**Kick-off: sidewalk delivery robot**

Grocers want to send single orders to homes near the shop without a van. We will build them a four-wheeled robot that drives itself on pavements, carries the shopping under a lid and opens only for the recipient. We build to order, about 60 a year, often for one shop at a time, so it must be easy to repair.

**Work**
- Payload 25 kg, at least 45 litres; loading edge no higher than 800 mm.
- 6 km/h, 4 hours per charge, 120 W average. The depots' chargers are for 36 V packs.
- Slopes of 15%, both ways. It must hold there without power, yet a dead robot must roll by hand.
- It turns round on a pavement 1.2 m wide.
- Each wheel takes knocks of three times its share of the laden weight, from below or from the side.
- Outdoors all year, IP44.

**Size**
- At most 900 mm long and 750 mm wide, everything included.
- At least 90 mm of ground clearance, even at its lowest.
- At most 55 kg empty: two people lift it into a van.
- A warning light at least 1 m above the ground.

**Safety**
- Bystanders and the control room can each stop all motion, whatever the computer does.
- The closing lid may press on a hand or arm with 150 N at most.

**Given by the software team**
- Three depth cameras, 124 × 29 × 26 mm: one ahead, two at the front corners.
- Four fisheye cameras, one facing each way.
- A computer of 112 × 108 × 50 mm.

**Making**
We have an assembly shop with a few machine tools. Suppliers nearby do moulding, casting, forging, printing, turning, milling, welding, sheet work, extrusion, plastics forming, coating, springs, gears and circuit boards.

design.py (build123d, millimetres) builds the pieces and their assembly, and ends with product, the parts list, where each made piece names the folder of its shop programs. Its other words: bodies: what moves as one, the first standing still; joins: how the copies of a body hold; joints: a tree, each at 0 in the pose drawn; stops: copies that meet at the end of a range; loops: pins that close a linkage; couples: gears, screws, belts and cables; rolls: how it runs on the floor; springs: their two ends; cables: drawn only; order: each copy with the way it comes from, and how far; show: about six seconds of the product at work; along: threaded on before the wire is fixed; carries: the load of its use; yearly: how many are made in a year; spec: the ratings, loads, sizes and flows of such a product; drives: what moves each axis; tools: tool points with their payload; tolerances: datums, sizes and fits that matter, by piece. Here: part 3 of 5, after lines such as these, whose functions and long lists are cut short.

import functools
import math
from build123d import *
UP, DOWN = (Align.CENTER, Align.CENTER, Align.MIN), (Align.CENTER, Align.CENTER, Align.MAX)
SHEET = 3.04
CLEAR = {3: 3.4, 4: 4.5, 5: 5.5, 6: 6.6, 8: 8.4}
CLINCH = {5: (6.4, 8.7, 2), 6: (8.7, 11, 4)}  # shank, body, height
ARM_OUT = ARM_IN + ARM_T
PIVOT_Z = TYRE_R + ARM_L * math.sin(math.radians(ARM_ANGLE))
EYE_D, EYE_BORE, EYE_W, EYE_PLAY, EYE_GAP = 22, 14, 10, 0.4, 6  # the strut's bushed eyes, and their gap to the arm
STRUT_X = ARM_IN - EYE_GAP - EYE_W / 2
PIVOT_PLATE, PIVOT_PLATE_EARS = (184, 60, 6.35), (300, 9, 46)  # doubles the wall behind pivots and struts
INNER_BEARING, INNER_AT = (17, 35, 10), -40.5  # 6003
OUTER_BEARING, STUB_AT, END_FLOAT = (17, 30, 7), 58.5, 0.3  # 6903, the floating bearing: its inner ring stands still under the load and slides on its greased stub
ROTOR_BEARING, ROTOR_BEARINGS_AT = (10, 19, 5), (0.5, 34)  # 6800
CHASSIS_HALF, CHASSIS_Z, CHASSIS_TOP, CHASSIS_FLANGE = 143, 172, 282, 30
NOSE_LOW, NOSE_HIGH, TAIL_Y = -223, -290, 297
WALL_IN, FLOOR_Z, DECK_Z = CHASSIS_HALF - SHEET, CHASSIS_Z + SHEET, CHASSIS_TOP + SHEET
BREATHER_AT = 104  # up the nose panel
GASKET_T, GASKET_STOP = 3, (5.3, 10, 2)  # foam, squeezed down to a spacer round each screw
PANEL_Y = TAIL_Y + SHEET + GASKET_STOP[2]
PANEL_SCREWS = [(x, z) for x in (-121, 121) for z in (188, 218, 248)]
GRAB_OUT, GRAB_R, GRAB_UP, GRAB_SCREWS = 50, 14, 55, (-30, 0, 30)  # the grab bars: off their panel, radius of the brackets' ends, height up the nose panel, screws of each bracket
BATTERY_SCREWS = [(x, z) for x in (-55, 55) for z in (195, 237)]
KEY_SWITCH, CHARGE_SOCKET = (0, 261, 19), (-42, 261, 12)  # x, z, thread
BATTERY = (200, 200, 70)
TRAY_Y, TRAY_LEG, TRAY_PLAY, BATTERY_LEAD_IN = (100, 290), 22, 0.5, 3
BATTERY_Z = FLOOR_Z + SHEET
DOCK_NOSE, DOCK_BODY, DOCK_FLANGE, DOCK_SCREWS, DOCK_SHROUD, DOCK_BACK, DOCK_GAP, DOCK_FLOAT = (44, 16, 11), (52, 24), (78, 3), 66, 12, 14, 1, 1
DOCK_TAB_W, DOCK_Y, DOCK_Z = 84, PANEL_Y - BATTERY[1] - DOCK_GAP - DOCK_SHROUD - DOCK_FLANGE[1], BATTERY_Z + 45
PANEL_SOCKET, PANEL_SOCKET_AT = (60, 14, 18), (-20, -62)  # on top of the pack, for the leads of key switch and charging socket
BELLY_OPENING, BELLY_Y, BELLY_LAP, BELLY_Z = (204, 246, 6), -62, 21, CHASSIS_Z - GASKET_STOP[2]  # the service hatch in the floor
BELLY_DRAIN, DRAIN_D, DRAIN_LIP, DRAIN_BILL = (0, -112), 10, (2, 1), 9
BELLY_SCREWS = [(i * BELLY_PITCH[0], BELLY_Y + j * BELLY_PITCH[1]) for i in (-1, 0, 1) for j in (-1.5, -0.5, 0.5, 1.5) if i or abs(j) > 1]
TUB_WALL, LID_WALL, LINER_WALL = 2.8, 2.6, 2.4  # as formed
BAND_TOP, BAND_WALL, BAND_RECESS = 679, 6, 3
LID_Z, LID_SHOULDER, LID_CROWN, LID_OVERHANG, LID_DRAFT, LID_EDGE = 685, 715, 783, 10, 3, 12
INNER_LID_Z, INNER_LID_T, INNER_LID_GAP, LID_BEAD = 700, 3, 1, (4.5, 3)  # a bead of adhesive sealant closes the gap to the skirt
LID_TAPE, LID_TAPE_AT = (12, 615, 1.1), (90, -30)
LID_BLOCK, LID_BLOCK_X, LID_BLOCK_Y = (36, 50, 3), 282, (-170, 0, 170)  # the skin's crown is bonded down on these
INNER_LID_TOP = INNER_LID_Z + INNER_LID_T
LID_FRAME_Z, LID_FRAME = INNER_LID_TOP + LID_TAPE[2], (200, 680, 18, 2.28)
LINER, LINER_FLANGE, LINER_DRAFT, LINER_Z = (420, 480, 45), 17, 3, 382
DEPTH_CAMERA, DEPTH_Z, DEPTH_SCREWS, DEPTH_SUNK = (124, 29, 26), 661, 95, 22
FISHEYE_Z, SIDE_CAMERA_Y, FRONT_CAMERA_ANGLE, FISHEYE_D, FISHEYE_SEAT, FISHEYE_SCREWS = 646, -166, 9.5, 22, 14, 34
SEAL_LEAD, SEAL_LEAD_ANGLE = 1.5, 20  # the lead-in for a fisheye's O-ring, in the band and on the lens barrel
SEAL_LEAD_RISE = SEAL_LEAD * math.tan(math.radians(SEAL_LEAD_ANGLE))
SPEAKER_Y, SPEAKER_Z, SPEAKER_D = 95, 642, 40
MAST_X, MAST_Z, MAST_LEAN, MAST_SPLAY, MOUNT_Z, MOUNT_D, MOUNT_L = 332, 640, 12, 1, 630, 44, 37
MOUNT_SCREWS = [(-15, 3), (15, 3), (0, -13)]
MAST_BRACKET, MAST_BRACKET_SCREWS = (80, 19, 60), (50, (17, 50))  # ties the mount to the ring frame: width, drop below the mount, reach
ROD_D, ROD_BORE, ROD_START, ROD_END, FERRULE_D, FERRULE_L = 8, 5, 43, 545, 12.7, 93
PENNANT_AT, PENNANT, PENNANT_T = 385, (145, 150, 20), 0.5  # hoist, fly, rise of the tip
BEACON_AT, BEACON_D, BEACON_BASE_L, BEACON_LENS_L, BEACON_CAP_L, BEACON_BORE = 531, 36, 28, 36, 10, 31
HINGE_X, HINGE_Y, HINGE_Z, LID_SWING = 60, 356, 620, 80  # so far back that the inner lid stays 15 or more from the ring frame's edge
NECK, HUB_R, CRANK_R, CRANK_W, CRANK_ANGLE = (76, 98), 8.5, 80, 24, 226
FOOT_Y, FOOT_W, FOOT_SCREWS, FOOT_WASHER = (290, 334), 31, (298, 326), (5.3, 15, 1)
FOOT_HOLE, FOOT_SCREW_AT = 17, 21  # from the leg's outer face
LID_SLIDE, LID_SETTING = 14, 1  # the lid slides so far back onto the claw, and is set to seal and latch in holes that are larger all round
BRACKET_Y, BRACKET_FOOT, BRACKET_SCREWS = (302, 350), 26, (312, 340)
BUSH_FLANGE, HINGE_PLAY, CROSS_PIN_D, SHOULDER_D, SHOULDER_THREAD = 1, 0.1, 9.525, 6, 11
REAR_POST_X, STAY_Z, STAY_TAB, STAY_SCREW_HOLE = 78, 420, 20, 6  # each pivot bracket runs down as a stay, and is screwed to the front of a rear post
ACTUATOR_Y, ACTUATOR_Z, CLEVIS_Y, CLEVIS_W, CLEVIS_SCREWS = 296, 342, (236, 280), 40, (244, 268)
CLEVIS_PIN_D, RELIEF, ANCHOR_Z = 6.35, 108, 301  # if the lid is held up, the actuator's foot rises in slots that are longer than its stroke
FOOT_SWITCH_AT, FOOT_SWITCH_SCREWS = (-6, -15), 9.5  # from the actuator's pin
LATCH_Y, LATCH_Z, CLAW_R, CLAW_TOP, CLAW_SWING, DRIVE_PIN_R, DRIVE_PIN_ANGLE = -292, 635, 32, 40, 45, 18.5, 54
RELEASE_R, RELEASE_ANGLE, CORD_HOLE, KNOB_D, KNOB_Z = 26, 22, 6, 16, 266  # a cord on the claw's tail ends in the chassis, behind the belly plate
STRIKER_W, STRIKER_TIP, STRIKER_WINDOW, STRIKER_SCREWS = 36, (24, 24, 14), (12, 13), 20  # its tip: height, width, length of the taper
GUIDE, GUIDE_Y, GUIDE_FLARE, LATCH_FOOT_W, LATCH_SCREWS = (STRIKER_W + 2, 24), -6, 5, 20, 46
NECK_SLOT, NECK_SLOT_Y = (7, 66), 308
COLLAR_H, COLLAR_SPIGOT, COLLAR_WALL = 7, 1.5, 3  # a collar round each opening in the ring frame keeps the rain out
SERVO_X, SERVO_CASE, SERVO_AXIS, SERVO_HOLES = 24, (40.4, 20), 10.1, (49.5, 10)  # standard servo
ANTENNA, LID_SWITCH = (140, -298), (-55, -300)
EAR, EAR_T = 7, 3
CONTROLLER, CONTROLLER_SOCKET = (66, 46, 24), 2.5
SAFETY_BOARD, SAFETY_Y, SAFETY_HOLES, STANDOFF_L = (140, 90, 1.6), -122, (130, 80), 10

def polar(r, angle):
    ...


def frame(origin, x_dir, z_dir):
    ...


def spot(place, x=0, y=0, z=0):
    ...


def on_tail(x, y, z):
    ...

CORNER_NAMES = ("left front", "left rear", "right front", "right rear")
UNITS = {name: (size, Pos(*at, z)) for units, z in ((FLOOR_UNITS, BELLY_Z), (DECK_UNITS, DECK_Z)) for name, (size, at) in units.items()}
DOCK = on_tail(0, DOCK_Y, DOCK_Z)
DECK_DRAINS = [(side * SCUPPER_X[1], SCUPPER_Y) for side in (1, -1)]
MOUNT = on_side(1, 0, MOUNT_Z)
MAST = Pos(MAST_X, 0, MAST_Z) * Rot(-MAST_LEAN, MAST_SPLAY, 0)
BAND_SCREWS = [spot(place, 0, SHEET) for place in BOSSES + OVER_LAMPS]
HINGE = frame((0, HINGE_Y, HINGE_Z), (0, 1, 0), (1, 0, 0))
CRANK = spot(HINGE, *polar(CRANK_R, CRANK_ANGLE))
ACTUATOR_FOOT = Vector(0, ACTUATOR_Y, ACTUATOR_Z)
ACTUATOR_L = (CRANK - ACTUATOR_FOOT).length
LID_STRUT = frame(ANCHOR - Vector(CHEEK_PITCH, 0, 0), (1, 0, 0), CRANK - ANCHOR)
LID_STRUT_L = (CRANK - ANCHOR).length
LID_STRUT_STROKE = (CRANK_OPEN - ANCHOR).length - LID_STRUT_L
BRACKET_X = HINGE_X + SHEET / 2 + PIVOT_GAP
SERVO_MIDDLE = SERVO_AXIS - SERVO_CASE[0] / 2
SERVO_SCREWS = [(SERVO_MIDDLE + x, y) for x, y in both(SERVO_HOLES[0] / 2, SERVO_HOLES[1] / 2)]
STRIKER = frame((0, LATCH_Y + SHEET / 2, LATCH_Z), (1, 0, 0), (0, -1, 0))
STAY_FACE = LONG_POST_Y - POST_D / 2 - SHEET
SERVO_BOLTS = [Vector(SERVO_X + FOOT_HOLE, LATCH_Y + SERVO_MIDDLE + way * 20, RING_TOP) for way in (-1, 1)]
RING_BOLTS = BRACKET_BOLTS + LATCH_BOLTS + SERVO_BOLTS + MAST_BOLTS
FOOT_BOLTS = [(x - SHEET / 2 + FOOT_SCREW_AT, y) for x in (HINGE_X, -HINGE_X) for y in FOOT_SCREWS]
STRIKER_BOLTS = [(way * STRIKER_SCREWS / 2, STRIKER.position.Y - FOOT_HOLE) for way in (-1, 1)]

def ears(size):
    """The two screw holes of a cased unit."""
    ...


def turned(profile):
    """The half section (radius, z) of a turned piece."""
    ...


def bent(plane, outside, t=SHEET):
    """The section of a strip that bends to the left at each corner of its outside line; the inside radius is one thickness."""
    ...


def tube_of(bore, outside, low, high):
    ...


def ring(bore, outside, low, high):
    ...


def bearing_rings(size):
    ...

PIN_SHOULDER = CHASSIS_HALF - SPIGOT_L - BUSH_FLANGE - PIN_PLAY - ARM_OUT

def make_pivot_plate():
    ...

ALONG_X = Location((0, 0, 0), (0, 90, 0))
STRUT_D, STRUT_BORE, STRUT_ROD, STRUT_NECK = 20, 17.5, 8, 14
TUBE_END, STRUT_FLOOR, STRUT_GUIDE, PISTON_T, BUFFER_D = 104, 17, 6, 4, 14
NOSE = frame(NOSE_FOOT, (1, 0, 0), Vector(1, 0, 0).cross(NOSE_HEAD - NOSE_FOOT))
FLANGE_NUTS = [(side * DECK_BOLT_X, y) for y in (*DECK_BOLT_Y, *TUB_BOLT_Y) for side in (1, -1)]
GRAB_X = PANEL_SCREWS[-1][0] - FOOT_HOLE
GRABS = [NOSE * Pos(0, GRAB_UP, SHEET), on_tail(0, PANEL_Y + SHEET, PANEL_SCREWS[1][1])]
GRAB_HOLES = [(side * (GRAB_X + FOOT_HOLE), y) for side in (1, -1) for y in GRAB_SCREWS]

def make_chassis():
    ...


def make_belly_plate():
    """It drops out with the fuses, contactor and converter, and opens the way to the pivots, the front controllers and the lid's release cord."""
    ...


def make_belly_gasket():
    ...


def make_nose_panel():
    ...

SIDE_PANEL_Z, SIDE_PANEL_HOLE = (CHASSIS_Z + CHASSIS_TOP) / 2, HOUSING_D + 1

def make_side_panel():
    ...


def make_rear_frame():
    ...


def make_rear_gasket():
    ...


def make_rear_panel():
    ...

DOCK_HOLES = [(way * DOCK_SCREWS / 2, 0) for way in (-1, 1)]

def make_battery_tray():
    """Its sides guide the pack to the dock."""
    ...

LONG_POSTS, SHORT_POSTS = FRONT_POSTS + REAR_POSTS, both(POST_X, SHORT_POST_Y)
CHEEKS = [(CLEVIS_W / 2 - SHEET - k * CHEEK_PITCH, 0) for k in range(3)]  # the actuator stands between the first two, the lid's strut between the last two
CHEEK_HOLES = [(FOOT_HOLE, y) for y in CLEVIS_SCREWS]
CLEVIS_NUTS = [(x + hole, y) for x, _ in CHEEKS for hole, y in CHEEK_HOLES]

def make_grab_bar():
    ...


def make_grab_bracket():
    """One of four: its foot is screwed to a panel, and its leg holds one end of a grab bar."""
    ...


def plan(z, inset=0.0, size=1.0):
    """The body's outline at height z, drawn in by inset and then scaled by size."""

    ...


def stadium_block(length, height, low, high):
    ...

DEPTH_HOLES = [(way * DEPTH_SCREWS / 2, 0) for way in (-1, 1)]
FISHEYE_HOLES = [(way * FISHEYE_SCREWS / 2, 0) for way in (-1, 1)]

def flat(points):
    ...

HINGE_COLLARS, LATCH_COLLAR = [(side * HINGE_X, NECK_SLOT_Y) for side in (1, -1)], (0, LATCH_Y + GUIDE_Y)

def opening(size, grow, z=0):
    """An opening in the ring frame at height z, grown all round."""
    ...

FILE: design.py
def make_hinge_collar():
    with BuildPart() as collar:
        extrude(opening(NECK_SLOT, COLLAR_WALL), COLLAR_H)
        extrude(opening(NECK_SLOT, COLLAR_SPIGOT - 0.2), -SHEET + 0.3)
        extrude(opening(NECK_SLOT, 0), COLLAR_H, both=True, mode=Mode.SUBTRACT)
    return collar.part


def make_latch_collar():
    """Its flared mouth leads the striker in, and its throat holds the shut lid sideways."""
    mouth = (GUIDE[0] + 2 * GUIDE_FLARE, GUIDE[1])
    with BuildPart() as collar:
        extrude(opening(mouth, COLLAR_WALL), COLLAR_H)
        extrude(opening(GUIDE, COLLAR_SPIGOT - 0.2), -SHEET + 0.3)
        extrude(opening(GUIDE, 0), -SHEET, mode=Mode.SUBTRACT)
        loft([opening(GUIDE, 0), opening(mouth, 0, COLLAR_H)], ruled=True, mode=Mode.SUBTRACT)
    return collar.part


def make_ring_frame():
    with BuildPart() as ring_frame:
        with BuildSketch():
            add(plan(0))
            RectangleRounded(LINER[0] + 5, LINER[1] + 5, LINER[2] + 2.5, mode=Mode.SUBTRACT)
            for places, size in ((HINGE_COLLARS, NECK_SLOT), ([LATCH_COLLAR], GUIDE)):
                with Locations(*places):
                    add(opening(size, COLLAR_SPIGOT), mode=Mode.SUBTRACT)
            for holes, d in ((LONG_POSTS, CLEAR[6]), (flat(BAND_SCREWS), 4.8), (flat(RING_BOLTS), CLEAR[5]), ([ANTENNA, LID_SWITCH], 12.3)):
                with Locations(*holes):
                    Circle(d / 2, mode=Mode.SUBTRACT)
        extrude(amount=SHEET)
    return ring_frame.part


# ---- Lid, hinges and latch ----


def skirt_inset(z, wall):
    return wall - LID_OVERHANG + (z - LID_Z) * math.tan(math.radians(LID_DRAFT))


@functools.cache
def lid_body(wall=0.0, skirt=0.0):
    """The lid as a solid, its skin moved in by wall: a drafted skirt under a cushion."""
    shoulder, crown = LID_SHOULDER - 0.68 * wall, LID_CROWN - wall
    with BuildPart() as lid:
        loft([plan(z, skirt_inset(z, wall)) for z in (LID_Z - wall - skirt, shoulder)], ruled=True)
        loft([plan(crown - (crown - shoulder) * size**2, skirt_inset(shoulder, wall), size) for size in (1, 0.85, 0.7, 0.55, 0.4, 0.25, 0.1, 0.03)])
        fillet(lid.edges().filter_by_position(Axis.Z, shoulder - 0.01, shoulder + 0.01), LID_EDGE - wall)
    return lid.part


def make_lid_skin():
    with BuildPart() as skin:
        add(lid_body())
        add(lid_body(LID_WALL), mode=Mode.SUBTRACT)
    return skin.part


def make_lid_block():
    """A frame that stands on the inner lid; its top has the shape of the skin's crown along a straight side."""
    width, length, wall = LID_BLOCK
    with BuildPart() as block:
        with BuildSketch(Plane.XY.offset(INNER_LID_TOP)):
            with Locations((LID_BLOCK_X, 0)):
                RectangleRounded(width, length, 4)
        extrude(amount=LID_CROWN - INNER_LID_TOP)
        add(lid_body(LID_WALL), mode=Mode.INTERSECT)
        with BuildSketch(Plane.XZ):
            with Locations((LID_BLOCK_X, INNER_LID_TOP + wall)):
                RectangleRounded(width - 2 * wall, 9, 2, align=(Align.CENTER, Align.MIN))
        extrude(amount=length, both=True, mode=Mode.SUBTRACT)
    return block.part


def make_inner_lid():
    with BuildPart() as inner:
        with BuildSketch():
            add(plan(0, skirt_inset(INNER_LID_TOP, LID_WALL) + INNER_LID_GAP))
            with Locations(*[(x + (FOOT_W - SHEET) / 2, (sum(FOOT_Y) + LID_SLIDE) / 2) for x in (HINGE_X, -HINGE_X)]):
                RectangleRounded(FOOT_W + 4, FOOT_Y[1] - FOOT_Y[0] + LID_SLIDE + 4, 2, mode=Mode.SUBTRACT)
            with Locations((0, STRIKER.position.Y - BRACKET_FOOT / 2)):
                RectangleRounded(STRIKER_W + 4, BRACKET_FOOT + 4, 2, mode=Mode.SUBTRACT)
        extrude(amount=INNER_LID_T)
    return inner.part


def make_lid_bead():
    width, high = LID_BEAD
    with BuildPart() as bead:
        loft([plan(z, skirt_inset(z, LID_WALL)) for z in (INNER_LID_Z - high, INNER_LID_Z)], ruled=True)
        extrude(plan(INNER_LID_Z, skirt_inset(INNER_LID_Z, LID_WALL) + width), -high, mode=Mode.SUBTRACT)
    return bead.part


def make_lid_frame():
    width, length, high, t = LID_FRAME
    with BuildPart() as channel:
        extrude(bent(Plane.XZ, [(-width / 2, high), (-width / 2, 0), (width / 2, 0), (width / 2, high)], t), length / 2, both=True)
        with BuildSketch():
            with Locations(*FOOT_BOLTS):
                Circle(2.5 + LID_SETTING)
            with Locations(*STRIKER_BOLTS):
                Circle(CLINCH[5][0] / 2)
            with GridLocations(0, 160, 1, 3):
                RectangleRounded(150, 140, 25)
        extrude(amount=t, mode=Mode.SUBTRACT)
    return channel.part


def make_lid_tape():
    with BuildPart() as tape:
        Box(*LID_TAPE, align=UP)
    return tape.part


def bent_foot(top, x0, x1, reach):
    """A foot along x from x0 to x1, at y = top, that is bent toward +z from a leg in the x-y plane."""
    with BuildPart() as foot:
        extrude(bent(Plane.YZ.offset(x0), [(top - 2 * SHEET - 1, 0), (top, 0), (top, reach)]), x1 - x0, dir=(1, 0, 0))
    return foot.part


def foot_holes(top, xs, z=FOOT_HOLE):
    return [frame((x, top, z), (1, 0, 0), (0, 1, 0)) for x in xs]


ARM_FOOT, BRACKET_TOP = LID_FRAME_Z - HINGE_Z, BAND_TOP - HINGE_Z
LID_FOOT, RING_FOOT = LID_FRAME_Z - LATCH_Z, BAND_TOP - LATCH_Z
HINGE_BUSH = (6, 8, 12, 4)
ARM_FOOT_HOLES = foot_holes(ARM_FOOT, [y - HINGE_Y for y in FOOT_SCREWS], FOOT_SCREW_AT)


def make_hinge_arm():
    """A gooseneck round the hinge, so that it keeps its place in the ring frame's slot."""
    back, front = FOOT_Y[1] - HINGE_Y, FOOT_Y[0] - HINGE_Y
    root, (inner, outer) = ARM_FOOT - 2 * SHEET - 1, NECK
    with BuildPart() as arm:
        with BuildSketch():
            with BuildLine():
                leave, enter = (front, math.sqrt(outer**2 - front**2)), (back, math.sqrt(inner**2 - back**2))
                Polyline(leave, (front, root), (back, root), enter)
                ThreePointArc(enter, polar(inner, 190), polar(inner, CRANK_ANGLE))
                Line(polar(inner, CRANK_ANGLE), polar(outer, CRANK_ANGLE))
                ThreePointArc(polar(outer, CRANK_ANGLE), polar(outer, 190), leave)
            make_face()
            with Locations(Rot(0, 0, CRANK_ANGLE)):
                Polygon((0, HUB_R), (0, -HUB_R), (CRANK_R, -CRANK_W / 2), (CRANK_R, CRANK_W / 2), align=None)
            for centre, outside, hole in (((0, 0), HUB_R, 2.55), (polar(CRANK_R, CRANK_ANGLE), CRANK_W / 2, CROSS_PIN_D / 2 + 0.1)):
                with Locations(centre):
                    Circle(outside)
                    Circle(hole, mode=Mode.SUBTRACT)
        extrude(amount=SHEET)
        add(bent_foot(ARM_FOOT, front, back, FOOT_W))
        with Locations(*ARM_FOOT_HOLES):
            Hole(CLINCH[5][0] / 2, SHEET + 1)
    return arm.part


def bracket_holes(hand):
    return foot_holes(BRACKET_TOP, [hand * (y - HINGE_Y) for y in BRACKET_SCREWS])


def make_pivot_bracket_a():
    """It hangs from the ring frame, and its stay takes the actuator's push down to a rear post."""
    root, front, back = BRACKET_TOP - 2 * SHEET - 1, BRACKET_Y[0] - HINGE_Y, BRACKET_Y[1] - HINGE_Y
    tab, low, high = HINGE_Y - STAY_FACE, STAY_Z - HINGE_Z - STAY_TAB / 2, STAY_Z - HINGE_Z + STAY_TAB / 2
    knee = 2 * SHEET + 1 - tab
    with BuildPart() as bracket:
        with BuildSketch() as leg:
            Polygon((back, root), (front, root), (front, root - 4), (-24, -30), (knee + 2, high), (knee, high), (knee, low), (knee + 10, low), polar(HUB_R, -24), polar(HUB_R, 16), align=None)
            fillet(leg.vertices().sort_by_distance((-24, -30))[0], 40)
            Circle(HUB_R)
            Circle(HINGE_BUSH[1] / 2, mode=Mode.SUBTRACT)
        extrude(amount=SHEET)
        add(bent_foot(BRACKET_TOP, front, back, BRACKET_FOOT))
        with Locations(*bracket_holes(1)):
            Hole(CLINCH[5][0] / 2, SHEET + 1)
        with Locations(Rot(0, 0, 90)):
            add(bent_foot(tab, low, high, BRACKET_FOOT))
            with Locations(*foot_holes(tab, [STAY_Z - HINGE_Z], REAR_POST_X - BRACKET_X)):
                Hole(STAY_SCREW_HOLE / 2, SHEET + 1)
    return bracket.part


def make_pivot_bracket_b():
    with BuildPart() as bracket:
        mirror(make_pivot_bracket_a(), Plane.YZ)
    return bracket.part


LATCH_FEET = [way * LATCH_SCREWS / 2 - GUIDE_Y for way in (-1, 1)]
LATCH_HOLES = foot_holes(RING_FOOT, LATCH_FEET)


def make_latch_bracket():
    """The claw's pivot, forked round the striker."""
    root, crotch = RING_FOOT - 2 * SHEET - 1, STRIKER_TIP[0] - 4
    left, right = LATCH_FEET[0] - LATCH_FOOT_W / 2, LATCH_FEET[1] + LATCH_FOOT_W / 2
    with BuildPart() as bracket:
        with BuildSketch() as leg:
            Polygon((-10, -10), (10, -10), (right, crotch - 4), (right, root), (left, root), (left, crotch - 4), align=None)
            fillet(leg.vertices().filter_by_position(Axis.Y, -11, crotch), 6)
            with Locations((-GUIDE_Y, crotch)):
                RectangleRounded(LATCH_SCREWS - LATCH_FOOT_W, RING_FOOT, 3, align=(Align.CENTER, Align.MIN), mode=Mode.SUBTRACT)
            Circle(2.55, mode=Mode.SUBTRACT)
        extrude(amount=SHEET)
        for x in LATCH_FEET:
            add(bent_foot(RING_FOOT, x - LATCH_FOOT_W / 2, x + LATCH_FOOT_W / 2, BRACKET_FOOT))
        with Locations(*LATCH_HOLES):
            Hole(CLINCH[5][0] / 2, SHEET + 1)
    return bracket.part


DRIVE_PIN = polar(DRIVE_PIN_R, DRIVE_PIN_ANGLE)
SERVO_FOOT_HOLES = foot_holes(RING_FOOT, [p.Y - LATCH_Y for p in SERVO_BOLTS])


def make_servo_bracket():
    half = SERVO_HOLES[0] / 2 + 6
    with BuildPart() as bracket:
        with BuildSketch() as leg:
            with Locations((SERVO_MIDDLE, RING_FOOT - 2 * SHEET - 1)):
                Rectangle(2 * half, RING_FOOT + 10, align=(Align.CENTER, Align.MAX))
            fillet(leg.vertices().group_by(Axis.Y)[0], 5)
            with Locations((SERVO_MIDDLE, 0)):
                Rectangle(SERVO_CASE[0] + 0.6, SERVO_CASE[1] + 0.6, mode=Mode.SUBTRACT)
            with Locations(*SERVO_SCREWS):
                Circle(1.5, mode=Mode.SUBTRACT)  # M3
            with Locations(polar(DRIVE_PIN_R - 4, DRIVE_PIN_ANGLE)):
                SlotCenterToCenter(8, 6.6, rotation=DRIVE_PIN_ANGLE, mode=Mode.SUBTRACT)  # the way to the claw's screw
        extrude(amount=SHEET)
        add(bent_foot(RING_FOOT, SERVO_MIDDLE - half, SERVO_MIDDLE + half, BRACKET_FOOT))
        with Locations(*SERVO_FOOT_HOLES):
            Hole(CLINCH[5][0] / 2, SHEET + 1)
    return bracket.part


STRIKER_HOLES = foot_holes(LID_FOOT, (-STRIKER_SCREWS / 2, STRIKER_SCREWS / 2))


def make_striker():
    """A tapered tongue; the claw hooks through its window, and can't slip off sideways."""
    root, (tip, tip_w, taper) = LID_FOOT - 2 * SHEET - 1, STRIKER_TIP
    with BuildPart() as striker:
        with BuildSketch() as tongue:
            half = [(tip_w / 2, tip), (STRIKER_W / 2, tip + taper), (STRIKER_W / 2, root)]
            Polygon(*half, *[(-x, y) for x, y in half[::-1]], align=None)
            fillet(tongue.vertices().group_by(Axis.Y)[0], 3)
            with Locations((0, CLAW_R - 0.4)):
                RectangleRounded(*STRIKER_WINDOW, 1.5, align=(Align.CENTER, Align.MIN), mode=Mode.SUBTRACT)
        extrude(amount=SHEET)
        add(bent_foot(LID_FOOT, -STRIKER_W / 2, STRIKER_W / 2, BRACKET_FOOT))
        with Locations(*STRIKER_HOLES):
            Hole(CLEAR[5] / 2, SHEET + 1)
    return striker.part


def make_claw():
    """Its hook lies round the pivot, so that a pull on the lid doesn't turn it; the ramp at its tip draws the lid down on its seal."""
    with BuildPart() as claw:
        with BuildSketch():
            with BuildLine():
                Polyline(polar(CLAW_TOP, 48), polar(RELEASE_R, RELEASE_ANGLE), polar(10, -30), (0, 0), polar(10, 130), polar(20, 77), polar(CLAW_R, 76))
                ThreePointArc(polar(CLAW_R, 76), polar(CLAW_R, 86), polar(CLAW_R, 95))
                Polyline(polar(CLAW_R, 95), polar(CLAW_R + 4, 110), polar(CLAW_TOP, 108))
                ThreePointArc(polar(CLAW_TOP, 108), polar(CLAW_TOP, 76), polar(CLAW_TOP, 48))
            make_face()
            Circle(10)
            Circle(HINGE_BUSH[1] / 2, mode=Mode.SUBTRACT)
            with Locations(DRIVE_PIN):
                Circle(1.5, mode=Mode.SUBTRACT)  # M3
            with Locations(polar(RELEASE_R, RELEASE_ANGLE)):
                Circle(5.5)
                Circle(1.6, mode=Mode.SUBTRACT)  # for the release cord
        extrude(amount=SHEET)
    return claw.part


FOOT_SWITCH_HOLES = [(way * FOOT_SWITCH_SCREWS / 2, 0) for way in (-1, 1)]
CHEEK_SWITCH = frame((0, ACTUATOR_Y + FOOT_SWITCH_AT[0], ACTUATOR_Z + FOOT_SWITCH_AT[1] - DECK_Z), (0, 1, 0), (1, 0, 0))

def make_actuator_bracket():
    """One of three. The actuator pushes on the bottom of their slots and can't pull the lid down; the hole below takes the pin of the lid's strut."""
    high, back, way = ACTUATOR_Z + RELIEF + 9 - DECK_Z, ACTUATOR_Y + 10, CLEVIS_PIN_D + 0.3
    with BuildPart() as bracket:
        extrude(bent(Plane.XZ.offset(-CLEVIS_Y[0]), [(0, high), (0, 0), (BRACKET_FOOT, 0)]), back - CLEVIS_Y[0], dir=(0, 1, 0))
        with BuildSketch(Plane.YZ):
            Polygon((CLEVIS_Y[0], 0), (CLEVIS_Y[1], 0), (CLEVIS_Y[1], 8), (back, 8), (back, high - 4), (back - 4, high), (ACTUATOR_Y - 8, high), (ACTUATOR_Y - 14, high / 2), (CLEVIS_Y[0], 24), align=None)
            with Locations((ACTUATOR_Y, ACTUATOR_Z + RELIEF / 2 - DECK_Z)):
                SlotOverall(RELIEF + CLEVIS_PIN_D, way, rotation=90, mode=Mode.SUBTRACT)
            with Locations((ACTUATOR_Y, ANCHOR_Z - DECK_Z)):
                Circle(way / 2, mode=Mode.SUBTRACT)
        extrude(amount=BRACKET_FOOT, mode=Mode.INTERSECT)
        with Locations(*CHEEK_HOLES):
            Cylinder(CLEAR[5] / 2, SHEET, align=UP, mode=Mode.SUBTRACT)
        with Locations(*[CHEEK_SWITCH * Pos(x, y) for x, y in FOOT_SWITCH_HOLES]):
            Cylinder(1, SHEET, align=UP, mode=Mode.SUBTRACT)  # M2
    return bracket.part


CLEVIS_GRIP, CLEVIS_GROOVE, CLEVIS_CLIP_W = CLEVIS_W + 0.6, 5, 0.8  # grooves for DIN 6799 clips
CLEVIS_PIN_END = CLEVIS_GRIP / 2 + 3
CLEVIS_PIN_PROFILE = [(0, -CLEVIS_PIN_END), (CLEVIS_PIN_D / 2 - 0.5, -CLEVIS_PIN_END), (CLEVIS_PIN_D / 2, 0.5 - CLEVIS_PIN_END), (CLEVIS_PIN_D / 2, CLEVIS_PIN_END - 0.5), (CLEVIS_PIN_D / 2 - 0.5, CLEVIS_PIN_END), (0, CLEVIS_PIN_END)]


def make_clevis_pin():
    with BuildPart() as pin:
        revolve(turned(CLEVIS_PIN_PROFILE), Axis.Z)
        for low in (CLEVIS_GRIP / 2, -CLEVIS_GRIP / 2 - CLEVIS_CLIP_W):
            revolve(tube_of(CLEVIS_GROOVE, CLEVIS_PIN_D + 1, low, low + CLEVIS_CLIP_W), Axis.Z, mode=Mode.SUBTRACT)
    return pin.part


CROSS_PIN_GRIP, CLIP_GROOVE = 2 * HINGE_X + SHEET + 0.5, (8, 1.1)  # for DIN 6799 clips
CROSS_PIN_END = CROSS_PIN_GRIP / 2 + 3.5
CROSS_PIN_PROFILE = [(0, -CROSS_PIN_END), (CROSS_PIN_D / 2 - 0.6, -CROSS_PIN_END), (CROSS_PIN_D / 2, 0.6 - CROSS_PIN_END), (CROSS_PIN_D / 2, CROSS_PIN_END - 0.6), (CROSS_PIN_D / 2 - 0.6, CROSS_PIN_END), (0, CROSS_PIN_END)]


def make_cross_pin():
    with BuildPart() as pin:
        revolve(turned(CROSS_PIN_PROFILE), Axis.Z)
        for low in (CROSS_PIN_GRIP / 2, -CROSS_PIN_GRIP / 2 - CLIP_GROOVE[1]):
            revolve(tube_of(CLIP_GROOVE[0], CROSS_PIN_D + 1, low, low + CLIP_GROOVE[1]), Axis.Z, mode=Mode.SUBTRACT)
    return pin.part


# ---- Mast ----

MAST_IN_MOUNT = MOUNT.inverse() * MAST
MAST_CHANNEL = [spot(MAST, 0, 0, 5), spot(MAST, 0, 0, (MOUNT_Z - MAST_Z) / math.cos(math.radians(MAST_LEAN))), spot(MOUNT, 0, 0, -1)]


def make_mast_mount():
    with BuildPart() as mount:
        Cylinder(MOUNT_D / 2, MOUNT_L, align=UP)
        fillet(mount.faces().sort_by(Axis.Z)[-1].edges(), 2.5)
        with Locations(MAST_IN_MOUNT):
            Cone(10.5, 9, 34, align=UP)
            Cylinder(FERRULE_D / 2 + 0.15, 40, align=UP, mode=Mode.SUBTRACT)
        with BuildLine() as channel:  # for the beacon's cable
            FilletPolyline(*[spot(MOUNT.inverse(), *p) for p in MAST_CHANNEL], radius=9)
        with BuildSketch(Plane(channel.line @ 0, z_dir=channel.line % 0)):
            Circle(2.5)
        sweep(path=channel.line, mode=Mode.SUBTRACT)
        with Locations(*MOUNT_SCREWS):
            Cylinder(CLEAR[4] / 2, MOUNT_L, align=UP, mode=Mode.SUBTRACT)
    return mount.part


MAST_FOOT = BAND_TOP - MOUNT_Z
MAST_FOOT_HOLES = [hole for z in MAST_BRACKET_SCREWS[1] for hole in foot_holes(MAST_FOOT, (-MAST_BRACKET_SCREWS[0] / 2, MAST_BRACKET_SCREWS[0] / 2), z)]


def make_mast_bracket():
    """The mount's screws pass through the band into it, so that the ring frame takes a tug at the mast."""
    width, drop, reach = MAST_BRACKET
    with BuildPart() as bracket:
        with BuildSketch() as leg:
            with Locations((0, -drop)):
                Rectangle(width, drop + MAST_FOOT - 2 * SHEET - 1, align=(Align.CENTER, Align.MIN))
            fillet(leg.vertices().group_by(Axis.Y)[0], 20)
            Circle(7, mode=Mode.SUBTRACT)  # well clear of the beacon's cable
            with Locations(*MOUNT_SCREWS):
                Circle(2, mode=Mode.SUBTRACT)  # M4
        extrude(amount=SHEET)
        add(bent_foot(MAST_FOOT, -width / 2, width / 2, reach))
        with Locations(*MAST_FOOT_HOLES):
            Hole(CLINCH[5][0] / 2, SHEET + 1)
    return bracket.part


ROD_SEAT = ROD_D + 0.1
FERRULE_PROFILE = [(3, 0), (FERRULE_D / 2 - 0.5, 0), (FERRULE_D / 2, 0.5), (FERRULE_D / 2, FERRULE_L - 1), (FERRULE_D / 2 - 1, FERRULE_L), (ROD_SEAT / 2, FERRULE_L), (ROD_SEAT / 2, ROD_START), (3, ROD_START)]
BEACON_SPIGOT = BEACON_BORE / 2 - 0.05
BEACON_BASE_PROFILE = [
    (ROD_SEAT / 2, 0), (7, 0), (9, 11), (BEACON_D / 2, 20), (BEACON_D / 2, BEACON_BASE_L), (BEACON_SPIGOT, BEACON_BASE_L), (BEACON_SPIGOT, BEACON_BASE_L + 3.5), (BEACON_SPIGOT - 0.5, BEACON_BASE_L + 4),
    (ROD_BORE / 2, BEACON_BASE_L + 4), (ROD_BORE / 2, ROD_END - BEACON_AT), (ROD_SEAT / 2, ROD_END - BEACON_AT),
]
BEACON_LENS_PROFILE = [(BEACON_BORE / 2, 0), (BEACON_D / 2, 0), (BEACON_D / 2, BEACON_LENS_L), (BEACON_BORE / 2, BEACON_LENS_L)]
BEACON_CAP_PROFILE = [(0, -4), (BEACON_SPIGOT - 0.5, -4), (BEACON_SPIGOT, -3.5), (BEACON_SPIGOT, 0), (BEACON_D / 2, 0), (BEACON_D / 2, BEACON_CAP_L - 4), (BEACON_D / 2 - 1.2, BEACON_CAP_L - 1.2), (BEACON_D / 2 - 4, BEACON_CAP_L), (0, BEACON_CAP_L)]


def revolved(profile):
    with BuildPart() as piece:
        revolve(turned(profile), Axis.Z)
    return piece.part


def make_mast_ferrule():
    return revolved(FERRULE_PROFILE)


def make_beacon_base():
    return revolved(BEACON_BASE_PROFILE)


def make_beacon_lens():
    return revolved(BEACON_LENS_PROFILE)


def make_beacon_cap():
    return revolved(BEACON_CAP_PROFILE)


SLEEVE_R, SLEEVE_WRAP, PENNANT_HEM = ROD_D / 2 + 0.03, 320, 8


def make_pennant():
    """A triangle of cloth that flies toward +y, with its hoist wrapped round the rod."""
    hoist, fly, rise = PENNANT
    with BuildPart() as pennant:
        with BuildSketch(Plane.YZ.offset(SLEEVE_R)):
            Polygon((0, 0), (PENNANT_HEM, 0), (fly, rise), (fly, rise + 3), (PENNANT_HEM, hoist), (0, hoist), align=None)
        extrude(amount=PENNANT_T)
        revolve(tube_of(2 * SLEEVE_R, 2 * (SLEEVE_R + PENNANT_T), 0, hoist), Axis((0, 0, 0), (0, 0, -1)), SLEEVE_WRAP)
    return pennant.part


# ---- Bought parts ----

# Head diameter, head height and key of each screw
CAP_HEADS = {2: (3.8, 2, 1.5), 3: (5.5, 3, 2.5), 4: (7, 4, 3), 5: (8.5, 5, 4), 6: (10, 6, 5), 8: (13, 8, 6)}  # ISO 4762
BUTTON_HEADS = {3: (5.7, 1.65, 2), 4: (7.6, 2.2, 2.5), 5: (9.5, 2.75, 3), 6: (10.5, 3.3, 4)}  # ISO 7380
PAN_HEADS = {2.9: (5.5, 2.4, 1.5), 4.2: (8, 3.5, 2.2)}
LOCK_NUTS = {5: (8, 4.7, 6.2), 8: (13, 6.8, 9.2), 10: (16, 8.4, 11.4)}  # across flats, hexagon's height, whole height


@functools.cache
def screw(d, length, kind="cap"):
    head, high, key = {"cap": CAP_HEADS, "button": BUTTON_HEADS, "pan": PAN_HEADS}[kind][d]
    crown = [(head / 2, high - 0.3), (head / 2 - 0.3, high)] if kind == "cap" else [(head / 2, 0.25 * high), (0.42 * head, 0.7 * high), (0.27 * head, high)]
    tip = [(0, -length), (0.3, -length), (d / 2, 0.8 * d - length)] if kind == "pan" else [(0, -length), (0.39 * d, -length), (d / 2, 0.12 * d - length)]
    with BuildPart() as bolt:
        revolve(turned([*tip, (d / 2, 0), (head / 2, 0), *crown, (0, high)]), Axis.Z)
        with BuildSketch(Plane.XY.offset(high)):
            RegularPolygon(key / 2, 6, major_radius=False)
        extrude(amount=-0.55 * high, mode=Mode.SUBTRACT)
    return bolt.part


def set_screw(d, length):
    with BuildPart() as grub:
        revolve(turned([(0, -length), (0.4 * d, -length), (d / 2, 0.1 * d - length), (d / 2, 0), (0, 0)]), Axis.Z)
        with BuildSketch():
            RegularPolygon(d / 4, 6, major_radius=False)
        extrude(amount=-0.75 * d, mode=Mode.SUBTRACT)
    return grub.part


def hex_nut(d, flats, high, collar=0):
    with BuildPart() as nut:
        with BuildSketch():
            RegularPolygon(flats / 2, 6, major_radius=False)
        extrude(amount=high)
        if collar:
            Cylinder(0.46 * flats, collar, align=UP)
        Hole(d / 2)
    return nut.part


def clinch_nut(d):
    shank, body, high = CLINCH[d]
    return revolved([(d / 2, -0.9), (shank / 2, -0.9), (shank / 2, 0), (body / 2, 0), (body / 2, high), (d / 2, high)])


def rod(d, length):
    with BuildPart() as bar:
        Cylinder(d / 2, length, align=UP)
    return bar.part


def e_clip(groove, outside, thick):
    with BuildPart() as clip:
        with BuildSketch():
            Circle(outside / 2)
            Circle(groove / 2, mode=Mode.SUBTRACT)
            Rectangle(outside, 0.82 * groove, align=(Align.MIN, Align.CENTER), mode=Mode.SUBTRACT)
        extrude(amount=thick)
    return clip.part


SHOULDER_L = SHEET + BUSH_FLANGE + 0.2


def shoulder_screw(length):
    shoulder = SHOULDER_D / 2 - 0.02
    with BuildPart() as bolt:
        revolve(turned([(0, -SHOULDER_THREAD), (2, -SHOULDER_THREAD), (2.5, 0.5 - SHOULDER_THREAD), (2.5, 0), (shoulder, 0), (shoulder, length), (5, length), (5, length + 4), (0, length + 4)]), Axis.Z)
        with BuildSketch(Plane.XY.offset(length + 4)):
            RegularPolygon(1.5, 6, major_radius=False)
        extrude(amount=-2.5, mode=Mode.SUBTRACT)
    return bolt.part


def make_standoff():
    with BuildPart() as standoff:
        with BuildSketch():
            RegularPolygon(2.75, 6, major_radius=False)
        extrude(amount=STANDOFF_L)
        Cylinder(1.5, 6, align=DOWN)
        with Locations((0, 0, STANDOFF_L)):
            Cylinder(1.5, 7, align=DOWN, mode=Mode.SUBTRACT)
    return standoff.part


def grommet(d, wall, lip, thick, collar=0):
    hole, top = d / 2, wall + thick
    crown = [(hole, top), (hole, wall + collar), (hole - lip, wall + collar)] if collar else [(hole - lip, top)]
    return revolved([(hole - lip, -thick), (hole + lip, -thick), (hole + lip, 0), (hole, 0), (hole, wall), (hole + lip, wall), (hole + lip, top), *crown])


def make_drain_valve():
    """A duckbill, shut: it hangs in a sheet whose top is z = 0."""
    waist, (lip, thick), root = DRAIN_D / 2 + 0.1, DRAIN_LIP, -SHEET - DRAIN_LIP[1]

    def bill(r, end, tip):
        with BuildPart() as wedge:
            with BuildSketch(Plane.XZ):
                Polygon((-r, thick), (-r, root), (-tip, end), (tip, end), (r, root), (r, thick), align=None)
            extrude(amount=r, both=True)
            Cylinder(r, 4 * DRAIN_BILL, mode=Mode.INTERSECT)
        return wedge.part

    with BuildPart() as valve:
        revolve(turned([(0, thick), (waist + lip, thick), (waist + lip, 0), (waist, 0), (waist, -SHEET), (waist + lip, -SHEET), (waist + lip, root), (0, root)]), Axis.Z)
        add(bill(waist - 0.5, root - DRAIN_BILL, 0.8))
        add(bill(waist - 1.5, root - DRAIN_BILL + 1, 0.05), mode=Mode.SUBTRACT)
    return valve.part


BREATHER_THREAD = 4.5


def make_breather():
    with BuildPart() as breather:
        with BuildSketch():
            RegularPolygon(4, 6, major_radius=False)
        extrude(amount=2)
        Cylinder(3.8, 3.5, align=UP)
        Cylinder(2.5, BREATHER_THREAD, align=DOWN)
    return breather.part


def make_release_knob():
    with BuildPart() as knob:
        Sphere(KNOB_D / 2)
        Hole(1)
    return knob.part


SWITCH_CASE, SWITCH_BELOW, SWITCH_HINGE, SWITCH_LEVER, SWITCH_SLOPE = (19.8, 10.2, 6.4), 2.9, (-8.6, 7.6), (16, 0.3, 3.6), 1


def make_foot_switch_case():
    with BuildPart() as case:
        with Locations((0, -SWITCH_BELOW)):
            Box(*SWITCH_CASE, align=(Align.CENTER, Align.MIN, Align.MAX))
        chamfer(case.edges().filter_by(Axis.Z), 0.4)
        with Locations(*FOOT_SWITCH_HOLES):
            Hole(1.175)
        with Locations((*SWITCH_HINGE, -SWITCH_CASE[2] / 2)):
            Cylinder(0.6, SWITCH_LEVER[2] + 0.2, mode=Mode.SUBTRACT)
    return case.part


def make_foot_switch_lever():
    with BuildPart() as lever:
        with Locations(Location((*SWITCH_HINGE, -SWITCH_CASE[2] / 2), (0, 0, SWITCH_SLOPE))):
            Cylinder(0.6, SWITCH_LEVER[2])
            Box(*SWITCH_LEVER, align=(Align.MIN, Align.CENTER, Align.CENTER))
    return lever.part


SOCKET_H = 5
# The keyed sockets on top of each cased unit (x, y)
SOCKETS = {
    "Contactor": {"in": (12, 10), "out": (-12, 10), "coil": (0, -12)},
    "Distribution block": {
        "plus": (34, -9), "minus": (34, 9), "converter": (17, 9), "precharge": (17, -9), "key": (0, 9), "socket": (-17, -9), **dict(zip(CORNER_NAMES, ((0, -9), (-17, 9), (-34, -9), (-34, 9)))),
    },
    "Converter": {"key": (48, 26), "minus": (-48, 26), "computer": (-20, -26), "board": (0, -26), "router": (20, -26)},
    "Fuse holder": {"in": (-22, 0), "key": (-7, 0), "out": (7, 0), "precharge": (22, 0)},
    "Precharge unit": {"in": (-13, 0), "out": (0, 0), "coil": (13, 0)},
    "Computer": {"supply": (-42, -46), "board": (-25, -46), "inertial unit": (42, -46), "depth 0": (-8, -46), "depth 1": (25, -46), "depth 2": (8, -46), "hub": (0, 46), "router": (-25, 46), "speaker": (42, 46)},
    "Camera hub": {"computer": (0, 0), "supply": (0, 13), "fisheye 0": (22, 0), "fisheye 1": (44, 0), "fisheye 2": (-44, 0), "fisheye 3": (-22, 0)},
    "Router": {"computer": (-25, -12), "supply": (0, -12), "antenna": (25, -12), "radio stop": (-25, 12)},
    "Inertial unit": {"computer": (0, 0)},
    "Radio stop receiver": {"board": (10, 0), "router": (-10, 0)},
}
CONTROLLER_SOCKETS = {"supply": (13, 19), "bus in": (5, 19), "bus out": (-2, 19), "motor": (-11, 17), "sensors": (-17, 17)}  # up, and out from the wall


def cased_unit(size, screws, sockets=(), fins=0):
    length, width, high = size
    with BuildPart() as unit:
        with BuildSketch():
            RectangleRounded(length + 4 * EAR, min(width, 22), 4)
            with Locations(*ears(size)):
                Circle(CLEAR[screws] / 2, mode=Mode.SUBTRACT)
        extrude(amount=EAR_T)
        with BuildSketch():
            RectangleRounded(length, width, 3)
        extrude(amount=high)
        if fins:
            with Locations((0, 0, high)):
                with GridLocations(7, 0, fins, 1):
                    Box(4, width - 36, high / 4, align=DOWN, mode=Mode.SUBTRACT)
        for x, y in sockets:
            with Locations((x, y, high)):
                Box(11, 9, SOCKET_H, align=UP)
    return unit.part


def unit(name, fins=0):
    return cased_unit(UNITS[name][0], 3, SOCKETS[name].values(), fins)


def make_motor_controller():
    with BuildPart() as controller:
        add(cased_unit(CONTROLLER, 4))
        with Locations((CONTROLLER[0] / 2, 0, 18)):
            Box(CONTROLLER_SOCKET, CONTROLLER[1] - 7, 10, align=(Align.MIN, Align.CENTER, Align.CENTER))  # its row of sockets
    return controller.part


BATTERY_THREAD = 10
DOCK_POLES = {"plus": (16, 0), "minus": (-16, 0), "key in": (4, 5), "key out": (-4, 5), "release": (-4, -5), "service": (4, -5)}


def make_battery():
    """Its back lies on the rear panel, at y = 0; its plug stands out of its front."""
    with BuildPart() as battery:
        Box(*BATTERY, align=(Align.CENTER, Align.MAX, Align.MIN))
        fillet(battery.edges().filter_by(Axis.Y), 5)
        chamfer(battery.faces().sort_by(Axis.Y)[0].edges(), BATTERY_LEAD_IN)
        with Locations(*[on_tail(x, 0, z - BATTERY_Z) for x, z in BATTERY_SCREWS]):
            Hole(2.5, BATTERY_THREAD)
        with BuildSketch(Plane.XZ.offset(BATTERY[1])):
            with Locations((0, DOCK_Z - BATTERY_Z)):
                RectangleRounded(*DOCK_NOSE[:2], 3)
        extrude(amount=DOCK_NOSE[2])
        chamfer(battery.faces().sort_by(Axis.Y)[0].edges(), 1)
        with Locations((*PANEL_SOCKET_AT, BATTERY[2])):
            Box(*PANEL_SOCKET, align=UP)
    return battery.part


def make_battery_dock():
    mouth = DOCK_FLANGE[1] + DOCK_SHROUD
    with BuildPart() as dock:
        with BuildSketch():
            RectangleRounded(DOCK_FLANGE[0], DOCK_BODY[1], 4)
            with Locations(*DOCK_HOLES):
                Circle(CLEAR[4] / 2, mode=Mode.SUBTRACT)
        extrude(amount=DOCK_FLANGE[1])
        with BuildSketch(Plane.XY.offset(-DOCK_BACK)):
            RectangleRounded(*DOCK_BODY, 4)
        extrude(amount=DOCK_BACK + mouth)
        with BuildSketch(Plane.XY.offset(mouth)):
            RectangleRounded(DOCK_NOSE[0] + 0.4, DOCK_NOSE[1] + 0.4, 3.2)
        extrude(amount=-DOCK_NOSE[2], mode=Mode.SUBTRACT)
        chamfer(dock.faces().sort_by(Axis.Z)[-1].inner_wires()[0].edges(), 2)
    return dock.part


def panel_part(thread, flange, high, deep, slot=False):
    """A round part in one panel hole: its face at z = 0, its thread below."""
    with BuildPart() as part:
        revolve(turned([(0, -deep), (thread / 2, -deep), (thread / 2, 0), (flange / 2, 0), (flange / 2, high - 1), (flange / 2 - 1.5, high), (0, high)]), Axis.Z)
        if slot:
            with Locations((0, 0, high)):
                Box(2, 9, 4, mode=Mode.SUBTRACT)
    return part.part


STOP_D, STOP_COLLAR, STOP_COLLAR_H, STOP_HEAD, STOP_HEAD_H, STOP_RISE, STOP_TRAVEL = 16, 20, 5, 30, 14, 27, 4
STOP_PANEL, STOP_THREAD, STOP_NUT_H, STOP_DEEP, STOP_BLOCK, STOP_TAB, STOP_TAB_Y = 2, 9.5, 4, 28, (8.8, 17.8), (2.8, 0.5, 6), 6.6


def make_stop_body():
    with BuildPart() as body:
        Cylinder(STOP_COLLAR / 2, STOP_COLLAR_H, align=UP)
        fillet(body.edges().group_by(Axis.Z)[-1], 1.2)
        Cylinder(STOP_D / 2, STOP_THREAD, rotation=(180, 0, 0), align=UP)
        with Locations((0, 0, STOP_COLLAR_H)):
            Cylinder(0.41 * STOP_D + 0.15, 2 * STOP_TRAVEL + 2, mode=Mode.SUBTRACT)  # the head's stem slides here
    return body.part


def make_stop_head():
    with BuildPart() as head:
        with Locations((0, 0, STOP_RISE - STOP_HEAD_H / 2)):
            Cylinder(STOP_HEAD / 2, STOP_HEAD_H)
        fillet(head.edges().group_by(Axis.Z)[-1], 0.5 * STOP_HEAD_H)
        fillet(head.edges().group_by(Axis.Z)[0], 1.5)
        with Locations((0, 0, STOP_COLLAR_H - 0.8)):
            Cylinder(0.41 * STOP_D, STOP_RISE - STOP_COLLAR_H - 2, align=UP)
        with BuildSketch(Plane.XY.offset(STOP_RISE)):  # arrows that show the way to turn
            for angle in (0, 120, 240):
                SlotArc(CenterArc((0, 0), 0.19 * STOP_HEAD, angle, 60), 0.035 * STOP_HEAD)
                with Locations(Location((*polar(0.19 * STOP_HEAD, angle), 0), (0, 0, angle + 30))):
                    RegularPolygon(0.07 * STOP_HEAD, 3)
        extrude(amount=-0.7, mode=Mode.SUBTRACT)
    return head.part


def make_stop_nut():
    with BuildPart() as nut:
        with Locations((0, 0, -STOP_PANEL - STOP_NUT_H / 2)):
            Cylinder(STOP_COLLAR / 2, STOP_NUT_H)
            with PolarLocations(STOP_COLLAR / 2, 12):
                Cylinder(0.05 * STOP_COLLAR, STOP_NUT_H, mode=Mode.SUBTRACT)
            Cylinder(STOP_D / 2, STOP_NUT_H, mode=Mode.SUBTRACT)
    return nut.part


def make_stop_contacts():
    with BuildPart() as contacts:
        with Locations((0, 0, -STOP_THREAD - 3)):
            Box(STOP_COLLAR, STOP_COLLAR, 6)  # coupling on the body's end
        fillet(contacts.edges().filter_by(Axis.Z), 2)
        with Locations((0, 0, -STOP_DEEP)):
            with GridLocations(STOP_BLOCK[0], 0, 2, 1):
                Box(STOP_BLOCK[0] - 0.3, STOP_BLOCK[1], STOP_DEEP - STOP_THREAD - 6, align=UP)
            with GridLocations(STOP_BLOCK[0], 2 * STOP_TAB_Y, 2, 2):
                Box(*STOP_TAB, align=DOWN)
    return contacts.part


def make_depth_camera():
    with BuildPart() as camera:
        add(stadium_block(*DEPTH_CAMERA[:2], 0, DEPTH_CAMERA[2]))
        add(stadium_block(DEPTH_CAMERA[0] - 5, DEPTH_CAMERA[1] - 5, DEPTH_CAMERA[2] - 1.5, DEPTH_CAMERA[2]), mode=Mode.SUBTRACT)
        with Locations(*DEPTH_HOLES):
            Cylinder(2, 6, align=UP, mode=Mode.SUBTRACT)  # M4
    return camera.part


def make_depth_camera_window():
    with BuildPart() as window:
        add(stadium_block(DEPTH_CAMERA[0] - 5, DEPTH_CAMERA[1] - 5, DEPTH_CAMERA[2] - 1.5, DEPTH_CAMERA[2] - 0.3))
        with Locations(*[(x, 0, DEPTH_CAMERA[2] - 0.7) for x in (-47.5, -11, 14, 47.5)]):
            Cylinder(5, 1, align=UP, mode=Mode.SUBTRACT)
    return window.part


FISHEYE_BACK = 15


def make_fisheye_camera():
    with BuildPart() as camera:
        with BuildSketch():
            RectangleRounded(FISHEYE_SCREWS + 8, 24, 3)
            with Locations(*FISHEYE_HOLES):
                Circle(1.6, mode=Mode.SUBTRACT)
        extrude(amount=-3)
        Box(24, 24, FISHEYE_BACK, align=DOWN)
        with BuildSketch(Plane.XZ):
            with BuildLine():
                Polyline((0, FISHEYE_SEAT + 3), (0, 0), (FISHEYE_D / 2, 0), (FISHEYE_D / 2, FISHEYE_SEAT - 0.5 - SEAL_LEAD), (FISHEYE_D / 2 - SEAL_LEAD_RISE, FISHEYE_SEAT - 0.5), (8, FISHEYE_SEAT - 0.5))
                TangentArc((0, FISHEYE_SEAT + 3), (8, FISHEYE_SEAT - 0.5), tangent=(1, 0))
            make_face()
        revolve(axis=Axis.Z)
    return camera.part


SPEAKER_DEEP = 17


def make_speaker():
    return revolved([(0, -SPEAKER_DEEP), (11, -SPEAKER_DEEP), (11, -9), (SPEAKER_D / 2, -3), (SPEAKER_D / 2, 0), (SPEAKER_D / 2 - 3.5, 0), (5, -4), (0, -3)])


def make_beacon_lamp():
    with BuildPart() as lamp:
        Cylinder(13, 2, align=UP)
        Cylinder(7, 24, align=UP)
        with Locations((0, 0, 9), (0, 0, 18)):
            with PolarLocations(7, 6):
                Box(2, 5, 5)
    return lamp.part


def make_servo_case():
    with BuildPart() as case:
        with Locations((SERVO_MIDDLE, 0, -26.7)):
            Box(*SERVO_CASE, 36.7, align=UP)
        fillet(case.edges().filter_by(Axis.Z), 1)
        with BuildSketch():
            with Locations((SERVO_MIDDLE, 0)):
                RectangleRounded(54.5, SERVO_CASE[1], 1.6)
            with Locations(*SERVO_SCREWS):
                Circle(1.7, mode=Mode.SUBTRACT)
        extrude(amount=2.5)
        Cylinder(6.5, 11.6, align=UP)
        with Locations((0, 0, 11.6)):
            Hole(3, 4)
    return case.part


SERVO_ARM_AT = 13


def make_servo_output():
    """The spline with its aluminium arm, whose boss is screwed to the claw."""
    pin = (DRIVE_PIN[0], -DRIVE_PIN[1])
    with BuildPart() as output:
        with Locations((0, 0, 7.7)):
            Cylinder(2.95, 8, align=UP)
        with BuildSketch(Plane.XY.offset(SERVO_ARM_AT)):
            Circle(6)
            with Locations((pin[0] / 2, pin[1] / 2)):
                SlotCenterToCenter(DRIVE_PIN_R, 7, rotation=-DRIVE_PIN_ANGLE)
        extrude(amount=3.5)
        with Locations((*pin, SERVO_ARM_AT)):
            Cylinder(3.4, SERVO_X - SERVO_ARM_AT - SHEET / 2, align=UP)
            Cylinder(1.6, SERVO_X, align=UP, mode=Mode.SUBTRACT)
    return output.part


ACTUATOR_LUG, ACTUATOR_GEARS, ACTUATOR_TUBE, ACTUATOR_BORE_L, ACTUATOR_MOTOR_Y, ACTUATOR_EYE = 38, 62, 200, 138, 26, 12
ACTUATOR_OVERRUN = 3  # it runs in so much further than the shut lid needs, and its foot rises by that
LUG_D, LUG_W = 14, CLEVIS_W - 2 * SHEET - 0.6


def clevis_lug(high):
    with BuildPart() as lug:
        Cylinder(LUG_D / 2, LUG_W, rotation=(0, 90, 0))
        Box(LUG_W, LUG_D, high, align=UP)
        Cylinder(CLEVIS_PIN_D / 2 + 0.05, CLEVIS_W, rotation=(0, 90, 0), mode=Mode.SUBTRACT)
    return lug.part


def push_rod(d, start, length):
    """A rod along z, with an eye for the cross pin's bush at that length."""
    with BuildPart() as bar:
        with Locations((0, 0, start)):
            Cylinder(d / 2, length - start - 6, align=UP)
        with Locations(Location((0, 0, length), (0, 90, 0))):
            Cylinder(9.5, 16)
            Cylinder(ACTUATOR_EYE / 2, 16, mode=Mode.SUBTRACT)
    return bar.part


def make_actuator_case():
    with BuildPart() as case:
        add(clevis_lug(ACTUATOR_LUG))
        with BuildSketch(Plane.XY.offset(ACTUATOR_LUG)):
            with Locations((0, ACTUATOR_MOTOR_Y / 2)):
                SlotCenterToCenter(ACTUATOR_MOTOR_Y, 30, rotation=90)
        extrude(amount=ACTUATOR_GEARS - ACTUATOR_LUG)
        with Locations((0, 0, ACTUATOR_GEARS)):
            Cylinder(11, ACTUATOR_TUBE - ACTUATOR_GEARS, align=UP)
            with Locations((0, ACTUATOR_MOTOR_Y)):
                Cylinder(14, 58, align=UP)
        with Locations((0, 0, ACTUATOR_TUBE)):
            Hole(7.05, ACTUATOR_BORE_L)
    return case.part


def make_actuator_rod():
    return push_rod(14, ACTUATOR_TUBE - ACTUATOR_BORE_L + ACTUATOR_OVERRUN + 1, ACTUATOR_L)


# The lid's strut pushes while the lid is low and pulls while it is high, so that the lid always shuts by itself: with 3.5 to 5.6 N m on the level, and 2 at least on a slope of 15%. Its piston ends the swing.
LID_STRUT_D, LID_STRUT_BORE, LID_STRUT_TUBE, LID_STRUT_GUIDE = 22, 20, (12, 225), 8
LID_PISTON_AT = LID_STRUT_TUBE[1] - LID_STRUT_GUIDE - LID_STRUT_STROKE - PISTON_T


def make_lid_strut_tube():
    (low, high), guide = LID_STRUT_TUBE, STRUT_ROD / 2 + 0.05
    with BuildPart() as tube:
        add(clevis_lug(low))
        revolve(turned([
            (0, low), (LID_STRUT_D / 2, low), (LID_STRUT_D / 2, high - 1), (LID_STRUT_D / 2 - 1, high), (guide, high), (guide, high - LID_STRUT_GUIDE),
            (LID_STRUT_BORE / 2, high - LID_STRUT_GUIDE), (LID_STRUT_BORE / 2, low + 4), (0, low + 4),
        ]), Axis.Z)
    return tube.part


def make_lid_strut_rod():
    with BuildPart() as bar:
        add(push_rod(STRUT_ROD, LID_PISTON_AT, LID_STRUT_L))
        with Locations((0, 0, LID_PISTON_AT)):
            Cylinder(LID_STRUT_BORE / 2 - 0.05, PISTON_T, align=UP)
    return bar.part


FLIP = Rot(180, 0, 0)
LID_FRAME_TOP = LID_FRAME_Z + LID_FRAME[3]
WASHER_AT = PIN_SHOULDER + ARM_OUT


def each(places, piece, *offsets):
    """Copies of a piece at every offset from every place."""
    return [place * offset * piece for place in places for offset in offsets or [Pos()]]


def holes_at(holes, z, turn=Pos()):
    return [Pos(x, y, z) * turn for x, y in holes]


def at(z, turn=Pos()):
    return Pos(0, 0, z) * turn


if __name__ == "__main__":
    inner_rings, outer_rings, rotor_rings = (bearing_rings(size) for size in (INNER_BEARING, OUTER_BEARING, ROTOR_BEARING))
    hinge_arms = [HINGE * at(x - SHEET / 2) for x in (HINGE_X, -HINGE_X)]
    cross_pin, *clevis_pins = (frame(origin, (0, 0, -1), (1, 0, 0)) for origin in (CRANK, ACTUATOR_FOOT, LID_STRUT.position))
    foot_switch, eye_bush = Pos(*CHEEKS[0], DECK_Z) * CHEEK_SWITCH, ring(CROSS_PIN_D + 0.08, ACTUATOR_EYE, -8, 8)
    eye_face, stud_seat = (EYE_W + EYE_PLAY) / 2, WALL_IN - PIVOT_PLATE[2] - STRUT_X
    assembly = Compound(children=[
        make_chassis(),  # Chassis-1
        NOSE * make_nose_panel(),  # Nose panel-1
        NOSE * Pos(0, BREATHER_AT, SHEET) * make_breather(),  # Breather-1
        *each([frame((side * CHASSIS_HALF, 0, SIDE_PANEL_Z), (0, side, 0), (side, 0, 0)) for side in (1, -1)], make_side_panel()),  # Side panel
        on_tail(0, TAIL_Y, 0) * make_rear_frame(),  # Rear frame-1
        Pos(0, TRAY_Y[0], FLOOR_Z) * make_battery_tray(),  # Battery tray-1
        *each(holes_at(FLANGE_NUTS, CHASSIS_TOP - SHEET, FLIP), clinch_nut(6)),  # Flange nut
        *each([on_tail(x, TAIL_Y, z) * FLIP for x, z in PANEL_SCREWS] + holes_at(CLEVIS_NUTS, CHASSIS_TOP, FLIP) + holes_at(BELLY_SCREWS, FLOOR_Z) + [GRABS[0] * hole for hole in holes_at(GRAB_HOLES, -SHEET, FLIP)], clinch_nut(5)),  # Clinch nut
        *each(holes_at(flat(RING_BOLTS), BAND_TOP - SHEET, FLIP) + holes_at(FOOT_BOLTS, LID_FRAME_Z - SHEET, FLIP) + holes_at(STRIKER_BOLTS, LID_FRAME_TOP), clinch_nut(5)),  # Bracket nut
        on_tail(0, PANEL_Y - GASKET_T, 0) * make_rear_gasket(),  # Rear gasket-1
        on_tail(0, PANEL_Y, 0) * make_rear_panel(),  # Rear panel-1
        *each([on_tail(x, PANEL_Y + SHEET, z) for x, z in BATTERY_SCREWS] + holes_at(BELLY_SCREWS, BELLY_Z - SHEET, FLIP) + [GRABS[0] * hole for hole in holes_at(GRAB_HOLES, SHEET)], screw(5, 12, "button")),  # Panel screw
        *each([GRABS[1] * hole for hole in holes_at(GRAB_HOLES, SHEET)], screw(5, 16, "button")),  # Rear screw
        *each(GRABS, make_grab_bracket(), *[Pos(side * GRAB_X, 0) * Rot(0, 0, 90 - 90 * side) for side in (1, -1)]),  # Grab bracket
        *each(GRABS, make_grab_bar(), Pos(-GRAB_X, 0, GRAB_OUT) * ALONG_X),  # Grab bar
        *each([on_tail(x, TAIL_Y + SHEET, z) for x, z in PANEL_SCREWS] + holes_at(BELLY_SCREWS, BELLY_Z), ring(*GASKET_STOP[:2], 0, GASKET_STOP[2])),  # Gasket spacer
        at(BELLY_Z) * make_belly_gasket(),  # Belly gasket-1
        at(BELLY_Z - SHEET) * make_belly_plate(),  # Belly plate-1
        *each([Pos(*BELLY_DRAIN, BELLY_Z), *holes_at(DECK_DRAINS, DECK_Z)], make_drain_valve()),  # Drain valve
        Pos(0, PANEL_Y, BATTERY_Z) * make_battery(),  # Battery-1
        DOCK * make_battery_dock(),  # Battery dock-1
        *each([DOCK], screw(4, 8, "button"), *holes_at(DOCK_HOLES, DOCK_FLANGE[1])),  # Dock screw
        on_tail(KEY_SWITCH[0], PANEL_Y + SHEET, KEY_SWITCH[1]) * panel_part(KEY_SWITCH[2], 24, 4, 32, slot=True),  # Key switch-1
        on_tail(KEY_SWITCH[0], PANEL_Y, KEY_SWITCH[1]) * FLIP * hex_nut(KEY_SWITCH[2], 22, 3),  # Key switch nut-1
        on_tail(CHARGE_SOCKET[0], PANEL_Y + SHEET, CHARGE_SOCKET[1]) * panel_part(CHARGE_SOCKET[2], 16, 3, 22),  # Charge socket-1
        *each([on_tail(CHARGE_SOCKET[0], PANEL_Y, CHARGE_SOCKET[1]), Pos(*ANTENNA, BAND_TOP), Pos(*LID_SWITCH, BAND_TOP)], hex_nut(12, 15, 3), FLIP),  # Panel nut
        *each([frame((side * WALL_IN, 0, PIVOT_Z), (0, -side, 0), (-side, 0, 0)) for side in (1, -1)], make_pivot_plate()),  # Pivot plate
